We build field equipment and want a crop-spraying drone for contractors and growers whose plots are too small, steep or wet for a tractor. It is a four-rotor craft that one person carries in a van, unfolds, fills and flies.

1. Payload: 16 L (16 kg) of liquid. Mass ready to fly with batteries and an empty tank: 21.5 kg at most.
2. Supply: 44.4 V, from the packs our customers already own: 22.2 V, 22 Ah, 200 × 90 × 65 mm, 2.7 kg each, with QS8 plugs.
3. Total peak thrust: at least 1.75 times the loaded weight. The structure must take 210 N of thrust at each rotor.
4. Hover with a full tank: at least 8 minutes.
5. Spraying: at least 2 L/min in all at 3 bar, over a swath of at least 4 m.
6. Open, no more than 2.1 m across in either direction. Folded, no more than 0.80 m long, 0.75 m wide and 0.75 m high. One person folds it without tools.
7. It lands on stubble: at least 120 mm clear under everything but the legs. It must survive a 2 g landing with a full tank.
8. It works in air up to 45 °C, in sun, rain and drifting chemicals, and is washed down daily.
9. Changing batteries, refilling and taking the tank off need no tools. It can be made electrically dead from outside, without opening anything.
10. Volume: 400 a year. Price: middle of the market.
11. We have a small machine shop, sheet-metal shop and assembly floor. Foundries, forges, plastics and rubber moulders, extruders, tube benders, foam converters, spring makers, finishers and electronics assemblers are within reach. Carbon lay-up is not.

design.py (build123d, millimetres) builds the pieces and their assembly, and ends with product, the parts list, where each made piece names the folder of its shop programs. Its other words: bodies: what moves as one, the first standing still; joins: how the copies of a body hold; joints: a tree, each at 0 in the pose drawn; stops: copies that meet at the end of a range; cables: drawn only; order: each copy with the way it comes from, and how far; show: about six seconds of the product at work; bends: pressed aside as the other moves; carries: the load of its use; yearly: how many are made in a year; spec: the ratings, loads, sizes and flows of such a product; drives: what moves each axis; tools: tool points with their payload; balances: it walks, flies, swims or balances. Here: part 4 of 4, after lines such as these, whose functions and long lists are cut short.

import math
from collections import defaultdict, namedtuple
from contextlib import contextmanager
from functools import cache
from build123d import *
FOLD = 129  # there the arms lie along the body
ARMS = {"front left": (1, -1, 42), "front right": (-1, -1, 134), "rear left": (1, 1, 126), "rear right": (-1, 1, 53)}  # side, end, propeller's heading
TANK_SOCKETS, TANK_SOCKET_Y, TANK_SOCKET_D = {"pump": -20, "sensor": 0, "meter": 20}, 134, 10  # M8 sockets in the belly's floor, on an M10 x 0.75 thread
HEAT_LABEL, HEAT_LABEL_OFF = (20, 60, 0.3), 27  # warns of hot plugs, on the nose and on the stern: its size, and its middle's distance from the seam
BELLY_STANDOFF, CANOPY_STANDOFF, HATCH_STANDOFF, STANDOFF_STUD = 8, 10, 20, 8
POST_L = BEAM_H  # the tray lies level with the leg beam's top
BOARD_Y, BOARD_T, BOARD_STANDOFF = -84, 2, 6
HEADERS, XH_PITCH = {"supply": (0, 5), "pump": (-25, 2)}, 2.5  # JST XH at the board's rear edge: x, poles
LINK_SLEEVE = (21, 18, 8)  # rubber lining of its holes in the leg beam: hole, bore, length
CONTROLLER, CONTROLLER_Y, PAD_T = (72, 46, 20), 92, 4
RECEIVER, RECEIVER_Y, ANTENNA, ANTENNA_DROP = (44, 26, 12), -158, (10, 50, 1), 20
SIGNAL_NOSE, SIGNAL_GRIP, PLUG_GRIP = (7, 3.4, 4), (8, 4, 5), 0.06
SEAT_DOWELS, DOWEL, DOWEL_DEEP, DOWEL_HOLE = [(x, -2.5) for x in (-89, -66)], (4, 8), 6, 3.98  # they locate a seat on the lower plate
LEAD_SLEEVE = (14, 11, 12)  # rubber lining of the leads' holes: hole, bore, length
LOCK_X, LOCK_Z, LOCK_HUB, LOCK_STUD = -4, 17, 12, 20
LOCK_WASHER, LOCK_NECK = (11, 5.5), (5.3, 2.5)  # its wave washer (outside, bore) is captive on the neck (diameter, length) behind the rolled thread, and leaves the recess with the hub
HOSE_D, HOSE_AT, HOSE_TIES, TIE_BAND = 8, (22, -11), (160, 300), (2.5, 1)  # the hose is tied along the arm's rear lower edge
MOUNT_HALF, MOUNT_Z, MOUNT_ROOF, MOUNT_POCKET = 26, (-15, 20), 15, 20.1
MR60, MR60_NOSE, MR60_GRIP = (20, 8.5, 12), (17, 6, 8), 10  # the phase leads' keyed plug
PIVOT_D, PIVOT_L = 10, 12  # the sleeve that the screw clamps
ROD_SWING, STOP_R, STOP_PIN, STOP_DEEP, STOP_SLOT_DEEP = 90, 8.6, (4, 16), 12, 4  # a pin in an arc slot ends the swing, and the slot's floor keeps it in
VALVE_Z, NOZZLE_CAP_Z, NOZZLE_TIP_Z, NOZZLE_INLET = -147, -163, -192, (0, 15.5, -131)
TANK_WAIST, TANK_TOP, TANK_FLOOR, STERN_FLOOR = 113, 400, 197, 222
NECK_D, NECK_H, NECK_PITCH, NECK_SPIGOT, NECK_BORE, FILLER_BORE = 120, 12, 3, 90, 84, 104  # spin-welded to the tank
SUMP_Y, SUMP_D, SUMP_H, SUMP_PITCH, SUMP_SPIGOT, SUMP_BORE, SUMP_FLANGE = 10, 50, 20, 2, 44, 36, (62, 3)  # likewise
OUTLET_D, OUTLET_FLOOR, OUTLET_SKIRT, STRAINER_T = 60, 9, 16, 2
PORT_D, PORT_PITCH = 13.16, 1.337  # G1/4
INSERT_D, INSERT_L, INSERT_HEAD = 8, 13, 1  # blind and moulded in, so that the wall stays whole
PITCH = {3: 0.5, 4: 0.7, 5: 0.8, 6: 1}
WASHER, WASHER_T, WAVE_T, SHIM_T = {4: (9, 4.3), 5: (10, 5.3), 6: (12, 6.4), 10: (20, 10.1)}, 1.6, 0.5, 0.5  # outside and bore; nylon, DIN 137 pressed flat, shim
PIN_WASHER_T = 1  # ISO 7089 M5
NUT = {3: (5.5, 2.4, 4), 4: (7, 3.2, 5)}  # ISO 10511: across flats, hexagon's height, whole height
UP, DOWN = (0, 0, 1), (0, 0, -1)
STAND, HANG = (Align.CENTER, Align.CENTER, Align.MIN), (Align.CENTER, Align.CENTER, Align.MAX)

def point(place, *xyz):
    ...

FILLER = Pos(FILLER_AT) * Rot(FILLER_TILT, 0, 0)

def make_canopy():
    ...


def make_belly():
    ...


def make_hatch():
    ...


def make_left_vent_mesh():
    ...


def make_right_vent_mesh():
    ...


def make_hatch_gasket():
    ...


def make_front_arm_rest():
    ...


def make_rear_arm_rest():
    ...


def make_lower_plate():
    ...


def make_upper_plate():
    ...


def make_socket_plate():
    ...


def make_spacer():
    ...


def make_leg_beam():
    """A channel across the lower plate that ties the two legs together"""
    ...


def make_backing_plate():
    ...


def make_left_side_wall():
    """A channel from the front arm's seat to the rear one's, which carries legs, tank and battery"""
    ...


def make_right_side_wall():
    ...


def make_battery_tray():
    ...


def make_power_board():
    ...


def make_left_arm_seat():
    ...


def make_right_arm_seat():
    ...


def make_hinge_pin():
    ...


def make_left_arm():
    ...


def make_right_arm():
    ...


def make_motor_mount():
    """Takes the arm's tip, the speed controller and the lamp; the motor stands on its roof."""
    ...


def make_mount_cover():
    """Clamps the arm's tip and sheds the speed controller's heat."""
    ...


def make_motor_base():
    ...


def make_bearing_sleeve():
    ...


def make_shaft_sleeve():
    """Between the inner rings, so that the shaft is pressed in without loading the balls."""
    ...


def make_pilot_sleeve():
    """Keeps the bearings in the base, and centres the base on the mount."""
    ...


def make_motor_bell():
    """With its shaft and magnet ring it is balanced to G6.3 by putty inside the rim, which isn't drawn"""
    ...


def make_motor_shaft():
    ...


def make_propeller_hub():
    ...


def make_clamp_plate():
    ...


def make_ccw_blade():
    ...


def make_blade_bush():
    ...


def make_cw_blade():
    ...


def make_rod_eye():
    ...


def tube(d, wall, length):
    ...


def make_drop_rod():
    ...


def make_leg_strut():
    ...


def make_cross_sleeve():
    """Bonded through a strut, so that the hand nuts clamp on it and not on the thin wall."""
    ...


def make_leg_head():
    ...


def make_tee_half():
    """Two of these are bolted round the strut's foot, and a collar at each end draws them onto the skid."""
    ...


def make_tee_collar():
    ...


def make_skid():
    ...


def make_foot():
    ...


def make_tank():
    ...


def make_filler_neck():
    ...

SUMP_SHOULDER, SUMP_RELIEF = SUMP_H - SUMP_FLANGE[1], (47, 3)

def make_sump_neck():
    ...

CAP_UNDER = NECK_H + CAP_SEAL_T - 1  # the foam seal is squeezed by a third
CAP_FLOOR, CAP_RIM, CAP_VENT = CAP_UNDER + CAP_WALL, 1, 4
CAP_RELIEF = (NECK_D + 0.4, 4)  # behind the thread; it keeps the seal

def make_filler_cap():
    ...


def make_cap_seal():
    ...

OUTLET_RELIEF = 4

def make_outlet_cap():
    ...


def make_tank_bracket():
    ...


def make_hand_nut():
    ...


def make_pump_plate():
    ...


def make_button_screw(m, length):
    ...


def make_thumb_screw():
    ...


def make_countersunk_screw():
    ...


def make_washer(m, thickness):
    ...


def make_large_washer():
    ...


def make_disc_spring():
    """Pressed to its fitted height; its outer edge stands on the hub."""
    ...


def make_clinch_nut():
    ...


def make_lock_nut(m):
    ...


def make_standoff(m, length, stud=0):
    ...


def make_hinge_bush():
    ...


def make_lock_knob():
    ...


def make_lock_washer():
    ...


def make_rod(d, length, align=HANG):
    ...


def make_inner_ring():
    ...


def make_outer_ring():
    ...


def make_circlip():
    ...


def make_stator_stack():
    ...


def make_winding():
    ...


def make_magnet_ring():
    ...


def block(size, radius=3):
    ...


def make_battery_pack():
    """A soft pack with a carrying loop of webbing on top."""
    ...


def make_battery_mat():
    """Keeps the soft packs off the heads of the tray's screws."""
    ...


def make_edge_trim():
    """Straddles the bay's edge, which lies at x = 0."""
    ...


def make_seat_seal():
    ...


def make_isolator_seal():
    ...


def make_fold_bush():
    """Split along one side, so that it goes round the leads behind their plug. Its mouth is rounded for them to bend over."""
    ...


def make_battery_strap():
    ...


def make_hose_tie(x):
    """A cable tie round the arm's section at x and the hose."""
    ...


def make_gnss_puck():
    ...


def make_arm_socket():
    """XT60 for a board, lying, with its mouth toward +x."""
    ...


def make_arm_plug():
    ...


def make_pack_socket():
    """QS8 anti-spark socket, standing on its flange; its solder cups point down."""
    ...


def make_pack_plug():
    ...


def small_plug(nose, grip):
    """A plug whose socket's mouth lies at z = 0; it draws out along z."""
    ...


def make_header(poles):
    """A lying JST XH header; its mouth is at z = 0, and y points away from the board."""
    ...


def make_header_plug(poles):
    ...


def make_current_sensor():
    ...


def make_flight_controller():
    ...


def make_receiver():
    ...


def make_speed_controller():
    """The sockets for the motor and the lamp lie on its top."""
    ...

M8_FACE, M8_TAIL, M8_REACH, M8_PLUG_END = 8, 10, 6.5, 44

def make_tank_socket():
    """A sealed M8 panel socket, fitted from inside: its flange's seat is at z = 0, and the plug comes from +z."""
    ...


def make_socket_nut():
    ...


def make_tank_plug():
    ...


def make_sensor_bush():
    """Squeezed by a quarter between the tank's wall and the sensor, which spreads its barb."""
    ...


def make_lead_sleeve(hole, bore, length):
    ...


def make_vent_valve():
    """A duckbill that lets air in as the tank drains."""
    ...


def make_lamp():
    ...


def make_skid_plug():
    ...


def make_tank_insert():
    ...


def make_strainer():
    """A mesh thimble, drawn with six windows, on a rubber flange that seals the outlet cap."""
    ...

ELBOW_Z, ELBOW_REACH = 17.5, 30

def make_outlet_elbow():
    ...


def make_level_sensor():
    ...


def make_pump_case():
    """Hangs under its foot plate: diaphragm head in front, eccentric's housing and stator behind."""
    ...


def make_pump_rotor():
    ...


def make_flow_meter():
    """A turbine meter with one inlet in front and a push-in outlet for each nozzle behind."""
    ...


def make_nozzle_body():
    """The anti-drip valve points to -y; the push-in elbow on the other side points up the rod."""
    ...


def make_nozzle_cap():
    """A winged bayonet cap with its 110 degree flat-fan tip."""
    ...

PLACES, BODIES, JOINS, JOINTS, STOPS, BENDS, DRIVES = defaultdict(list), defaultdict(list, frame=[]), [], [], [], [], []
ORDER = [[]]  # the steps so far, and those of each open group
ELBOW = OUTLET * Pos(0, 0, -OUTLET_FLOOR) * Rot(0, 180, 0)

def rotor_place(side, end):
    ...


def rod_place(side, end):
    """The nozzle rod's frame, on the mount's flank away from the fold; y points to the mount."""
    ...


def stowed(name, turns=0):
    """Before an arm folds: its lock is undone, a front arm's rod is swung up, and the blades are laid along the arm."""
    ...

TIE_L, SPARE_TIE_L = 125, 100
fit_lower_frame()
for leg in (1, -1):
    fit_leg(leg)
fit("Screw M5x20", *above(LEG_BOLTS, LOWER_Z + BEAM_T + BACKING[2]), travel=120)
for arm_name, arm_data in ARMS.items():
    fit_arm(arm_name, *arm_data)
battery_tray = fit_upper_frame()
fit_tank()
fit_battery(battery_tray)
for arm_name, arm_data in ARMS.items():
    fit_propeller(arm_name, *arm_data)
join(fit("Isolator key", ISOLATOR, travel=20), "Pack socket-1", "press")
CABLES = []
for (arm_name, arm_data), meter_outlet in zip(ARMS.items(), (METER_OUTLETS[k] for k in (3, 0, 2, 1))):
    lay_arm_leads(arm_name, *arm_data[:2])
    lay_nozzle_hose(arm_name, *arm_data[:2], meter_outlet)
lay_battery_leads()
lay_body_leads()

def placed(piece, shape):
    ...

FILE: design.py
if __name__ == "__main__":
    assembly = Compound(children=[
        *placed("Lower plate", make_lower_plate()),  # Lower plate
        *placed("Left arm seat", make_left_arm_seat()),  # Left arm seat
        *placed("Hinge bush", make_hinge_bush()),  # Hinge bush
        *placed("Fold bush", make_fold_bush()),  # Fold bush
        *placed("Seat dowel", make_rod(DOWEL[0] + 0.01, DOWEL[1], STAND)),  # Seat dowel
        *placed("Seat seal", make_seat_seal()),  # Seat seal
        *placed("Lead sleeve", make_lead_sleeve(*LEAD_SLEEVE)),  # Lead sleeve
        *placed("Link sleeve", make_lead_sleeve(*LINK_SLEEVE)),  # Link sleeve
        *placed("Right arm seat", make_right_arm_seat()),  # Right arm seat
        *placed("Screw M4x8", make_button_screw(4, 8)),  # Screw M4x8
        *placed("Leg beam", make_leg_beam()),  # Leg beam
        *placed("Backing plate", make_backing_plate()),  # Backing plate
        *placed("Screw M5x12", make_button_screw(5, 12)),  # Screw M5x12
        *placed("Left side wall", make_left_side_wall()),  # Left side wall
        *placed("Clinch nut", make_clinch_nut()),  # Clinch nut
        *placed("Right side wall", make_right_side_wall()),  # Right side wall
        *placed("Spacer", make_spacer()),  # Spacer
        *placed("Belly standoff", make_standoff(4, BELLY_STANDOFF, STANDOFF_STUD)),  # Belly standoff
        *placed("Tray post", make_standoff(4, POST_L)),  # Tray post
        *placed("Board standoff", make_standoff(3, BOARD_STANDOFF, 6)),  # Board standoff
        *placed("Lock nut M3", make_lock_nut(3)),  # Lock nut M3
        *placed("Power board", make_power_board()),  # Power board
        *placed("Arm socket", make_arm_socket()),  # Arm socket
        *placed("Supply header", make_header(HEADERS["supply"][1])),  # Supply header
        *placed("Pump header", make_header(HEADERS["pump"][1])),  # Pump header
        *placed("Supply header plug", make_header_plug(HEADERS["supply"][1])),  # Supply header plug
        *placed("Pump header plug", make_header_plug(HEADERS["pump"][1])),  # Pump header plug
        *placed("Current sensor", make_current_sensor()),  # Current sensor
        *placed("Pack socket", make_pack_socket()),  # Pack socket
        *placed("Screw M3x6", make_button_screw(3, 6)),  # Screw M3x6
        *placed("Arm plug", make_arm_plug()),  # Arm plug
        *placed("Damping pad", block((*CONTROLLER[:2], PAD_T))),  # Damping pad
        *placed("Flight controller", make_flight_controller()),  # Flight controller
        *placed("Receiver", make_receiver()),  # Receiver
        *placed("Signal plug", small_plug(SIGNAL_NOSE, SIGNAL_GRIP)),  # Signal plug
        *placed("Belly", make_belly()),  # Belly
        *placed("Pump socket", make_tank_socket()),  # Pump socket
        *placed("Sensor socket", make_tank_socket()),  # Sensor socket
        *placed("Socket nut", make_socket_nut()),  # Socket nut
        *placed("Isolator seal", make_isolator_seal()),  # Isolator seal
        *placed("Antenna", block(ANTENNA, 1)),  # Antenna
        *placed("Heat label", block(HEAT_LABEL, 2)),  # Heat label
        *placed("Rear arm rest", make_rear_arm_rest()),  # Rear arm rest
        *placed("Screw M3x10", make_button_screw(3, 10)),  # Screw M3x10
        *placed("Screw M3x8", make_button_screw(3, 8)),  # Screw M3x8
        *placed("Leg strut", make_leg_strut()),  # Leg strut
        *placed("Leg head", make_leg_head()),  # Leg head
        *placed("Cross sleeve", make_cross_sleeve()),  # Cross sleeve
        *placed("Tee half", make_tee_half()),  # Tee half
        *placed("Skid", make_skid()),  # Skid
        *placed("Tee collar", make_tee_collar()),  # Tee collar
        *placed("Screw M4x16", make_button_screw(4, 16)),  # Screw M4x16
        *placed("Screw M4x40", make_button_screw(4, 40)),  # Screw M4x40
        *placed("Lock nut M4", make_lock_nut(4)),  # Lock nut M4
        *placed("Front foot", make_foot()),  # Front foot
        *placed("Skid plug", make_skid_plug()),  # Skid plug
        *placed("Rear foot", make_foot()),  # Rear foot
        *placed("Screw M5x20", make_button_screw(5, 20)),  # Screw M5x20
        *placed("Battery tray", make_battery_tray()),  # Battery tray
        *placed("Battery mat", make_battery_mat()),  # Battery mat
        *placed("Upper plate", make_upper_plate()),  # Upper plate
        *placed("Edge trim", make_edge_trim()),  # Edge trim
        *placed("Socket plate", make_socket_plate()),  # Socket plate
        *placed("Canopy standoff", make_standoff(4, CANOPY_STANDOFF, STANDOFF_STUD)),  # Canopy standoff
        *placed("Hatch standoff", make_standoff(4, HATCH_STANDOFF, STANDOFF_STUD)),  # Hatch standoff
        *placed("Satellite puck", make_gnss_puck()),  # Satellite puck
        *placed("Canopy", make_canopy()),  # Canopy
        *placed("Front arm rest", make_front_arm_rest()),  # Front arm rest
        *placed("Hatch gasket", make_hatch_gasket()),  # Hatch gasket
        *placed("Left arm", make_left_arm()),  # Left arm
        *placed("Right arm", make_right_arm()),  # Right arm
        *placed("Motor mount", make_motor_mount()),  # Motor mount
        *placed("Motor base", make_motor_base()),  # Motor base
        *placed("Inner ring", make_inner_ring()),  # Inner ring
        *placed("Outer ring", make_outer_ring()),  # Outer ring
        *placed("Bearing sleeve", make_bearing_sleeve()),  # Bearing sleeve
        *placed("Shaft sleeve", make_shaft_sleeve()),  # Shaft sleeve
        *placed("Pilot sleeve", make_pilot_sleeve()),  # Pilot sleeve
        *placed("Stator stack", make_stator_stack()),  # Stator stack
        *placed("Winding", make_winding()),  # Winding
        *placed("Motor bell", make_motor_bell()),  # Motor bell
        *placed("Motor shaft", make_motor_shaft()),  # Motor shaft
        *placed("Magnet ring", make_magnet_ring()),  # Magnet ring
        *placed("Circlip", make_circlip()),  # Circlip
        *placed("Screw M4x12", make_button_screw(4, 12)),  # Screw M4x12
        *placed("Lamp", make_lamp()),  # Lamp
        *placed("Mount cover", make_mount_cover()),  # Mount cover
        *placed("Speed controller", make_speed_controller()),  # Speed controller
        *placed("Phase plug", small_plug(MR60_NOSE, (MR60[0], MR60[1] - 0.5, MR60_GRIP))),  # Phase plug
        *placed("Countersunk screw", make_countersunk_screw()),  # Countersunk screw
        *placed("Stop pin", make_rod(STOP_PIN[0] + 0.01, STOP_PIN[1], STAND)),  # Stop pin
        *placed("Rod shim", make_washer(6, SHIM_T)),  # Rod shim
        *placed("Rod eye", make_rod_eye()),  # Rod eye
        *placed("Drop rod", make_drop_rod()),  # Drop rod
        *placed("Nozzle body", make_nozzle_body()),  # Nozzle body
        *placed("Nozzle cap", make_nozzle_cap()),  # Nozzle cap
        *placed("Friction washer", make_washer(6, WASHER_T)),  # Friction washer
        *placed("Inner hose tie", make_hose_tie(HOSE_TIES[0])),  # Inner hose tie
        *placed("Outer hose tie", make_hose_tie(HOSE_TIES[1])),  # Outer hose tie
        *placed("Wave washer M6", make_washer(6, WAVE_T)),  # Wave washer M6
        *placed("Screw M6x50", make_button_screw(6, 50)),  # Screw M6x50
        *placed("Hinge pin", make_hinge_pin()),  # Hinge pin
        *placed("Pin washer", make_washer(5, PIN_WASHER_T)),  # Pin washer
        *placed("Lock knob", make_lock_knob()),  # Lock knob
        *placed("Lock wave washer", make_lock_washer()),  # Lock wave washer
        *placed("Tank", make_tank()),  # Tank
        *placed("Sump neck", make_sump_neck()),  # Sump neck
        *placed("Filler neck", make_filler_neck()),  # Filler neck
        *placed("Tank insert", make_tank_insert()),  # Tank insert
        *placed("Sensor bush", make_sensor_bush()),  # Sensor bush
        *placed("Level sensor", make_level_sensor()),  # Level sensor
        *placed("Strainer", make_strainer()),  # Strainer
        *placed("Outlet cap", make_outlet_cap()),  # Outlet cap
        *placed("Outlet elbow", make_outlet_elbow()),  # Outlet elbow
        *placed("Pump plate", make_pump_plate()),  # Pump plate
        *placed("Large washer", make_large_washer()),  # Large washer
        *placed("Pump case", make_pump_case()),  # Pump case
        *placed("Pump rotor", make_pump_rotor()),  # Pump rotor
        *placed("Flow meter", make_flow_meter()),  # Flow meter
        *placed("Wave washer M4", make_washer(4, WAVE_T)),  # Wave washer M4
        *placed("Tank bracket", make_tank_bracket()),  # Tank bracket
        *placed("Screw M5x16", make_button_screw(5, 16)),  # Screw M5x16
        *placed("Tie rod", make_rod(6, TIE_L)),  # Tie rod
        *placed("Hand nut", make_hand_nut()),  # Hand nut
        *placed("Spare tie rod", make_rod(6, SPARE_TIE_L)),  # Spare tie rod
        *placed("Pump plug", make_tank_plug()),  # Pump plug
        *placed("Sensor plug", make_tank_plug()),  # Sensor plug
        *placed("Filler cap", make_filler_cap()),  # Filler cap
        *placed("Cap seal", make_cap_seal()),  # Cap seal
        *placed("Vent valve", make_vent_valve()),  # Vent valve
        *placed("Battery pack", make_battery_pack()),  # Battery pack
        *placed("Battery strap", make_battery_strap()),  # Battery strap
        *placed("Pack plug", make_pack_plug()),  # Pack plug
        *placed("Hatch", make_hatch()),  # Hatch
        *placed("Left vent mesh", make_left_vent_mesh()),  # Left vent mesh
        *placed("Right vent mesh", make_right_vent_mesh()),  # Right vent mesh
        *placed("Hatch screw", make_thumb_screw()),  # Hatch screw
        *placed("Propeller hub", make_propeller_hub()),  # Propeller hub
        *placed("Pivot sleeve", tube(PIVOT_D, 1.9, PIVOT_L)),  # Pivot sleeve
        *placed("Disc spring", make_disc_spring()),  # Disc spring
        *placed("Blade shim", make_washer(10, SHIM_T)),  # Blade shim
        *placed("CW blade", make_cw_blade()),  # CW blade
        *placed("Clamp plate", make_clamp_plate()),  # Clamp plate
        *placed("Screw M6x22", make_button_screw(6, 22)),  # Screw M6x22
        *placed("Screw M4x30", make_button_screw(4, 30)),  # Screw M4x30
        *placed("CCW blade", make_ccw_blade()),  # CCW blade
        *placed("Blade bush", make_blade_bush()),  # Blade bush
        *placed("Isolator key", make_pack_plug()),  # Isolator key
    ])


def made(folder, material, finish, **more):
    return {"folder": folder, "material": material, "finish": finish, **more}


def unit(name, material, finish, grams, **more):
    return {"bought": name, "material": material, "finish": finish, "grams": grams, **more}


def thread(male, d, start, end, pitch=None):
    start, end = (v if isinstance(v, tuple) else (0, 0, v) for v in (start, end))
    return {"male": male, "d": d, "pitch": pitch or PITCH[d], "from": start, "to": end}


def standoff(m, length, stud, grams):
    return unit(f"male-female hexagon standoff M{m} x {length} + {stud}, {NUT[m][0]} across flats, brass", "brass", "nickel", grams, threads=[thread(True, m, 0, -stud), thread(False, m, length, length - min(length - 1, 10))])


ALLOY, NYLON, SHELL = "aluminium 6061-T6", "PA6-GF30", "ASA"
ORANGE, WHITE, BLACK, ANODISED = "#b8381c", "#dcdadb plastic", "#1c1c1e", "black anodised"
MOTOR_KIT = "frameless brushless outrunner motor 9616, 110 KV, 44.4 V, 3600 W peak"
PUMP_UNIT = "brushless motor 44.4 V 35 W with its controller and diaphragm pump head, 5 L/min, 8 bar"
KNOB_UNIT = "three-lobe knob 34 with stainless hub, M6x20 stud and captive wave washer 5.5 x 11 x 0.5"
NOZZLE_UNIT = "spray nozzle with anti-drip diaphragm valve, 8 mm push-in elbow and 110-015 flat-fan tip"
BLADE_SET = "folding propeller blades 34.8 x 11, solid carbon-filled nylon with a moulded-in steel bush, in pairs matched and balanced to 0.2 g"
M8_RATINGS = {"Pump": "3 pins, 60 V", "Sensor": "4 pins, 30 V"}
ROTORS = [f"{name} rotor" for name in ARMS]

product = {
    "name": "Four-rotor 16 L crop-spraying drone",
    "yearly": 400,
    "pieces": {
        "Canopy": made("canopy", SHELL, ORANGE + " plastic"),
        "Belly": made("belly", SHELL, ORANGE + " plastic"),
        "Hatch": made("hatch", SHELL, ORANGE + " plastic"),
        "Hatch gasket": made("hatch_gasket", "foam", "#b4aeac foam"),
        "Front arm rest": made("front_arm_rest", "stainless spring steel 301", "blackened stainless steel", flexible=True),
        "Rear arm rest": made("rear_arm_rest", "stainless spring steel 301", "blackened stainless steel", flexible=True),
        "Lower plate": made("lower_plate", "aluminium 7075-T6", ANODISED),
        "Upper plate": made("upper_plate", "aluminium 7075-T6", ANODISED),
        "Socket plate": made("socket_plate", "aluminium 7075-T6", ANODISED),
        "Spacer": made("spacer", ALLOY, "aluminium"),
        "Leg beam": made("leg_beam", ALLOY, "aluminium"),
        "Backing plate": made("backing_plate", ALLOY, "aluminium"),
        "Left side wall": made("left_side_wall", "aluminium 5052-H32", "aluminium"),
        "Right side wall": made("right_side_wall", "aluminium 5052-H32", "aluminium"),
        "Battery tray": made("battery_tray", "aluminium 5052-H32", "aluminium"),
        "Power board": made("power_board", "FR4", "black plastic"),  # varnished after soldering, with its sockets masked
        "Left arm seat": made("left_arm_seat", ALLOY, ORANGE + " paint"),
        "Right arm seat": made("right_arm_seat", ALLOY, ORANGE + " paint"),
        "Left arm": made("left_arm", "aluminium A356", BLACK + " paint"),
        "Right arm": made("right_arm", "aluminium A356", BLACK + " paint"),
        "Hinge pin": made("hinge_pin", "stainless steel 420", "stainless steel"),  # hardened and tempered to 32 HRC
        "Motor mount": made("motor_mount", ALLOY, ANODISED),
        "Mount cover": made("mount_cover", ALLOY, ANODISED),
        "Motor base": made("motor_base", ALLOY, "aluminium"),
        "Bearing sleeve": made("bearing_sleeve", ALLOY, "aluminium"),
        "Shaft sleeve": made("shaft_sleeve", ALLOY, "aluminium"),
        "Pilot sleeve": made("pilot_sleeve", ALLOY, "aluminium"),
        "Motor bell": made("motor_bell", ALLOY, "aluminium"),
        "Motor shaft": made("motor_shaft", "stainless steel 303", "stainless steel"),
        "Propeller hub": made("propeller_hub", "aluminium 7075-T6", ANODISED),
        "Clamp plate": made("clamp_plate", "aluminium 7075-T6", ANODISED),
        "Rod eye": made("rod_eye", ALLOY, ANODISED),
        "Drop rod": made("drop_rod", ALLOY, ANODISED),
        "Leg strut": made("leg_strut", "aluminium 6063-T6", BLACK + " paint"),
        "Leg head": made("leg_head", ALLOY, "aluminium"),
        "Cross sleeve": made("cross_sleeve", ALLOY, ANODISED),
        "Tee half": made("tee_half", NYLON, BLACK + " plastic"),
        "Tee collar": made("tee_collar", ALLOY, ANODISED),
        "Skid": made("skid", ALLOY, ANODISED),
        "Front foot": made("foot", "rubber EPDM", "#b4b952 rubber"),
        "Rear foot": made("foot", "rubber EPDM", "black rubber"),
        "Tank": made("tank", "HDPE", WHITE),
        "Filler neck": made("filler_neck", "HDPE", WHITE, threads=[thread(True, NECK_D, NECK_H, 0, NECK_PITCH)]),
        "Sump neck": made("sump_neck", "HDPE", WHITE, threads=[thread(True, SUMP_D, 0, SUMP_SHOULDER - SUMP_RELIEF[1], SUMP_PITCH)]),
        "Filler cap": made("filler_cap", "PP", "#e0b416 plastic", threads=[thread(False, NECK_D, CAP_RIM, CAP_UNDER - CAP_RELIEF[1], NECK_PITCH)]),
        "Cap seal": made("cap_seal", "foam", "black foam"),  # closed-cell EPDM sponge, as is the hatch gasket
        "Outlet cap": made("outlet_cap", "acetal (POM)", "black plastic", threads=[thread(False, SUMP_D, OUTLET_SKIRT, OUTLET_RELIEF, SUMP_PITCH)]),
        "Tank bracket": made("tank_bracket", ALLOY, ANODISED),
        "Hand nut": made("hand_nut", ALLOY, ANODISED),
        "Pump plate": made("pump_plate", "aluminium 5052-H32", ANODISED),
        "Stator stack": unit(MOTOR_KIT, "electrical steel", "dark grey steel", 300),
        "Winding": unit(MOTOR_KIT, "copper", "copper", 150),
        "Magnet ring": unit(MOTOR_KIT, "steel", "blackened steel", 150),
        **{f"{turning} blade": unit(BLADE_SET, "PA66-CF30", "#414143 plastic", 140) for turning in ("CW", "CCW")},
        "Blade bush": unit(BLADE_SET, "stainless steel", "stainless steel", 2.7),
        "Inner ring": {"bought": "BEARING 6001"},
        "Outer ring": {"bought": "BEARING 6001"},
        "Circlip": unit("shaft circlip DIN 471 12 x 1, groove 11.5 x 1.1", "spring steel", "blackened spring steel", 0.5, flexible=True),
        "Speed controller": unit("potted brushless speed controller 44.4 V 120 A, with 900 mm leads", "epoxy", "dark grey plastic", 115),
        "Phase plug": unit("MR60 keyed three-pole plug, 60 A, 100 A peak", "PA6", "yellow plastic", 5),
        "Lamp": unit("LED position lamp 5 V 0.5 W, 10 mm", "PC", "#d0d0d0 plastic", 3),
        "Hinge bush": unit("flanged plain bush 8 x 10 x 10, flange 15, plastic", "filled pa6 with solid lubricant", "dark grey plastic", 0.55),
        "Fold bush": unit("split oval rubber cable bush 18 x 12 x 16", "rubber EPDM", "black rubber", 1.8),
        "Seat dowel": unit("hardened dowel pin 4 m6 x 8, stainless C1, ISO 8734", "stainless steel 420", "stainless steel", 0.8),
        "Seat seal": unit("self-adhesive closed-cell silicone sponge strip 8 x 3, cut to length", "foam", ORANGE + " foam", 1.2),
        "Isolator seal": unit("self-adhesive closed-cell sponge strip 5 x 11, cut to length", "foam", "black foam", 1),
        "Edge trim": unit("self-adhesive rubber edge trim for 2 mm sheet, cut to length", "rubber EPDM", "black rubber", 1.8),
        "Pin washer": {"bought": "ISO7089 M5", "finish": "stainless steel"},
        "Large washer": unit("heavy plain washer DIN 7349, 5.3 x 15 x 2, stainless", "stainless steel", "stainless steel", 2.4),
        "Lock knob": unit(KNOB_UNIT, "pa6, glass-filled", "black plastic", 26, threads=[thread(True, 6, -LOCK_NECK[1], -LOCK_STUD)]),
        "Lock wave washer": unit(KNOB_UNIT, "stainless spring steel 301", "stainless steel", 0.3),
        "Friction washer": {"bought": "NYLON M6", "finish": "black plastic"},
        "Stop pin": unit("hardened dowel pin 4 m6 x 16, stainless C1, ISO 8734", "stainless steel 420", "stainless steel", 1.6),
        "Rod shim": unit("nylon shim 6.4 x 12 x 0.5", "PA6", "black plastic", 0.05),
        "Blade shim": unit("hard stainless shim washer 10.1 x 20 x 0.5", "stainless steel", "stainless steel", 0.9),
        "Disc spring": unit("disc spring DIN 2093 C, 20 x 10.2 x 0.5, 254 N, stainless", "stainless steel", "stainless steel", 0.91, flexible=True),
        "Pivot sleeve": unit("stainless round spacer M6 x 12, plain, outside 10", "stainless steel", "stainless steel", 4.6),
        **{f"Wave washer M{m}": {"bought": f"DIN137 M{m}", "finish": "stainless steel"} for m in (4, 6)},
        "Clinch nut": {"bought": "CLINCH M4"},
        **{f"{name} vent mesh": unit("self-adhesive water-repellent vent mesh, cut to shape", "PET", "black plastic", 0.3, flexible=True) for name in ("Left", "Right")},
        **{name: unit("cable tie 2.5 x 160", "PA6", "black plastic", 0.5, flexible=True) for name in ("Inner hose tie", "Outer hose tie")},
        "Nozzle body": unit(NOZZLE_UNIT, "PA6-GF30", "black plastic", 32),
        "Nozzle cap": unit(NOZZLE_UNIT, "acetal", "#1262b8 plastic", 8),
        "Skid plug": unit("ribbed rubber end plug for tube dia. 25 x 1.5", "rubber", "black rubber", 3),
        "Tank insert": unit("blind mould-in insert M5 x 14, grooved and knurled, stainless", "stainless steel", "stainless steel", 3.5, threads=[thread(False, 5, INSERT_HEAD, 1.5 - INSERT_L)]),
        "Level sensor": unit("optical empty-tank sensor 5 V, push-in", "PPSU", "black plastic", 9),
        "Sensor bush": unit("push-in EPDM sealing bush 16 x 12 for a 3 mm wall", "rubber EPDM", "black rubber", 1.5),
        "Vent valve": unit("EPDM duckbill vent valve for a 4 mm hole", "rubber EPDM", "black rubber", 0.2),
        "Lead sleeve": unit("rubber cable bush 14 x 11 x 12", "rubber", "black rubber", 0.9),
        "Link sleeve": unit("silicone rubber cable bush 21 x 18 x 8", "silicone", "black rubber", 0.9),
        "Battery mat": unit("self-adhesive anti-slip mat 5 thick, cut to shape", "foam", "dark grey foam", 22),
        "Strainer": unit("tank outlet strainer, 50 mesh stainless, with EPDM flange", "rubber EPDM", "dark grey rubber", 9),
        "Outlet elbow": unit("push-in elbow G1/4, 12 mm tube, 10 bar", "pbt", "black plastic", 27, threads=[thread(True, PORT_D, 0, -7, PORT_PITCH)]),
        "Pump case": unit(PUMP_UNIT, "PP-GF30", "black plastic", 270),
        "Pump rotor": unit(PUMP_UNIT, "aluminium", ANODISED, 70),
        "Flow meter": unit("turbine flow meter 5 V, 0.3 to 6 L/min, with four 8 mm push-in outlets", "acetal", "white plastic", 55),
        "Tie rod": {"bought": f"ROD M6x{TIE_L}", "finish": "stainless steel"},
        "Spare tie rod": {"bought": f"ROD M6x{SPARE_TIE_L}", "finish": "stainless steel"},
        "Battery pack": unit("lithium-polymer battery 6S 22.2 V 22 Ah 25C, with protection, balance lead, thermistor and carrying loop", "lithium polymer", "#2a3550 plastic", 2700),
        "Battery strap": unit("hook-and-loop battery strap 20 x 500", "webbing", "black fabric", 14, flexible=True),
        "Pack socket": unit("QS8 anti-spark panel socket, 150 A, 300 A peak", "PA6", "yellow plastic", 20),
        "Pack plug": unit("QS8 anti-spark plug, 150 A, 300 A peak", "PA6", "yellow plastic", 16),
        "Isolator key": unit("QS8 anti-spark plug as a loop key, 150 A, 300 A peak", "PA6", "red plastic", 16),
        "Current sensor": unit("Hall current sensor 400 A, 5 V, 10 mm aperture, for a board", "PBT", "blue plastic", 14),
        **{f"{name.title()} header": unit(f"JST XH side-entry header, {poles} poles, 3 A", "PA6", "white plastic", 0.5) for name, (_, poles) in HEADERS.items()},
        **{f"{name.title()} header plug": unit(f"JST XH plug, {poles} poles, 3 A", "PA6", "white plastic", 0.3) for name, (_, poles) in HEADERS.items()},
        "Signal plug": unit("JST GH keyed locking plug, 1 A", "PA6", "white plastic", 0.2),
        **{f"{kind} socket": unit(f"circular connector M8 A, {rating}, panel, rear mount, 3 A", "brass", "nickel", 5.6, threads=[thread(True, TANK_SOCKET_D, 0, M8_FACE, 0.75), thread(False, 8, M8_FACE, 1, 1)]) for kind, rating in M8_RATINGS.items()},
        **{f"{kind} plug": unit(f"circular cable plug M8 A, {rating}, straight, 3 A", "PA6", "black plastic", 9, threads=[thread(True, 8, M8_FACE, M8_FACE - M8_REACH, 1)]) for kind, rating in M8_RATINGS.items()},
        "Socket nut": unit("panel nut M10 x 0.75", "brass", "nickel", 1, threads=[thread(False, TANK_SOCKET_D, 0, 2.5, 0.75)]),
        "Antenna": unit("self-adhesive 2.4 GHz dipole antenna with coaxial lead", "PET", "black plastic", 1),
        "Heat label": unit("self-adhesive polyester label 60 x 20 with hot-surface sign and 'Hot plugs: wear gloves'", "PET", "#e0b416 plastic", 0.5),
        "Arm socket": unit("XT60 board socket, 60 A, 100 A peak", "PA6", "yellow plastic", 4),
        "Arm plug": unit("XT60 plug, 60 A, 100 A peak", "PA6", "yellow plastic", 4),
        "Flight controller": unit("agricultural flight controller 12 V 4 W with gyros, accelerometers and barometer", "aluminium", "dark grey paint", 90),
        "Damping pad": unit("self-adhesive damping pad 72 x 46 x 4", "foam", "dark grey foam", 3),
        "Receiver": unit("2.4 GHz radio receiver 5 V 1 W", "ABS", "black plastic", 18),
        "Satellite puck": unit("satellite receiver and compass 5 V 0.5 W", "ABS", "black plastic", 22),
        "Belly standoff": standoff(4, BELLY_STANDOFF, STANDOFF_STUD, 2.9),
        "Canopy standoff": standoff(4, CANOPY_STANDOFF, STANDOFF_STUD, 3.4),
        "Hatch standoff": standoff(4, HATCH_STANDOFF, STANDOFF_STUD, 6.9),
        "Board standoff": standoff(3, BOARD_STANDOFF, 6, 1.3),
        "Tray post": unit("hexagon standoff M4 x 30, female-female, 7 across flats, brass", "brass", "nickel", 7.6, threads=[thread(False, 4, 0, POST_L / 2), thread(False, 4, POST_L, POST_L / 2)]),
        "Lock nut M3": {"bought": "ISO10511 M3", "finish": "stainless steel"},
        "Lock nut M4": {"bought": "ISO10511 M4", "finish": "stainless steel"},
        "Countersunk screw": {"bought": "ISO10642 M4x12", "material": "stainless steel", "finish": "blackened stainless steel"},
        "Hatch screw": unit("knurled thumb screw M4x8, head 10 x 10, stainless", "stainless steel", "stainless steel", 6, threads=[thread(True, 4, 0, -8)]),
        **{name: {"bought": "ISO7380 " + name.split()[1], "material": "stainless steel", "finish": "blackened stainless steel"} for name in PLACES if name.startswith("Screw")},
    },
    "bodies": BODIES,
    "joins": JOINS,
    # A lock's range is its stud's whole length; ten turns draw its hub and washer clear of the arm's boss
    "joints": JOINTS,
    "stops": STOPS,
    "bends": BENDS,
    # A rotor's speed is the motor's at no load. With its propeller it hovers at 3100 rpm and 3.5 N m with a full tank, at 2.1 N m with an empty one, and peak torque gives 4300 rpm and 190 N
    "drives": DRIVES,
    "tools": [{"on": "Tank-1", "at": (0, 0, (TANK_FLOOR + TANK_TOP) / 2), "payload_kg": 16}],
    "balances": True,
    "cables": CABLES,
    "order": ORDER[0],
    "carries": [{"on": ["Tank-1"], "newtons": 160}],
    "show": [
        {"move": {**dict.fromkeys(ROTORS, 360), "pump": 360}, "seconds": 1},
        {"move": {**dict.fromkeys(ROTORS, 2100), "pump": 2100}, "seconds": 2.5, "steady": True},
        {"move": {joint: value for name in ARMS for joint, value in stowed(name, 6).items()}, "seconds": 1},
        *({"move": {f"{end} {side} arm": FOLD for side in ("left", "right")}, "seconds": 1} for end in ("front", "rear")),
    ],
    "spec": {
        "grams": 21500,
        "volts": 44.4,
        "loads": [{"on": "Motor mount-1", "newtons": 210, "way": UP, "at": point(rotor_place(1, -1), 0, 0, MOUNT_Z[1])}],  # a rotor's peak thrust
        "flows": [{"of": "water", "bar": 0, "in": point(FILLER, 0, 0, 5), "out": point(ELBOW, ELBOW_REACH - 2, 0, ELBOW_Z), "bore": 6},
                  {"of": "water", "bar": 3, "in": point(rod_place(1, -1) * Pos(0, 0, -1), *NOZZLE_INLET), "out": point(rod_place(1, -1), 0, 0, NOZZLE_TIP_Z + 1), "bore": 1}],
    },
}
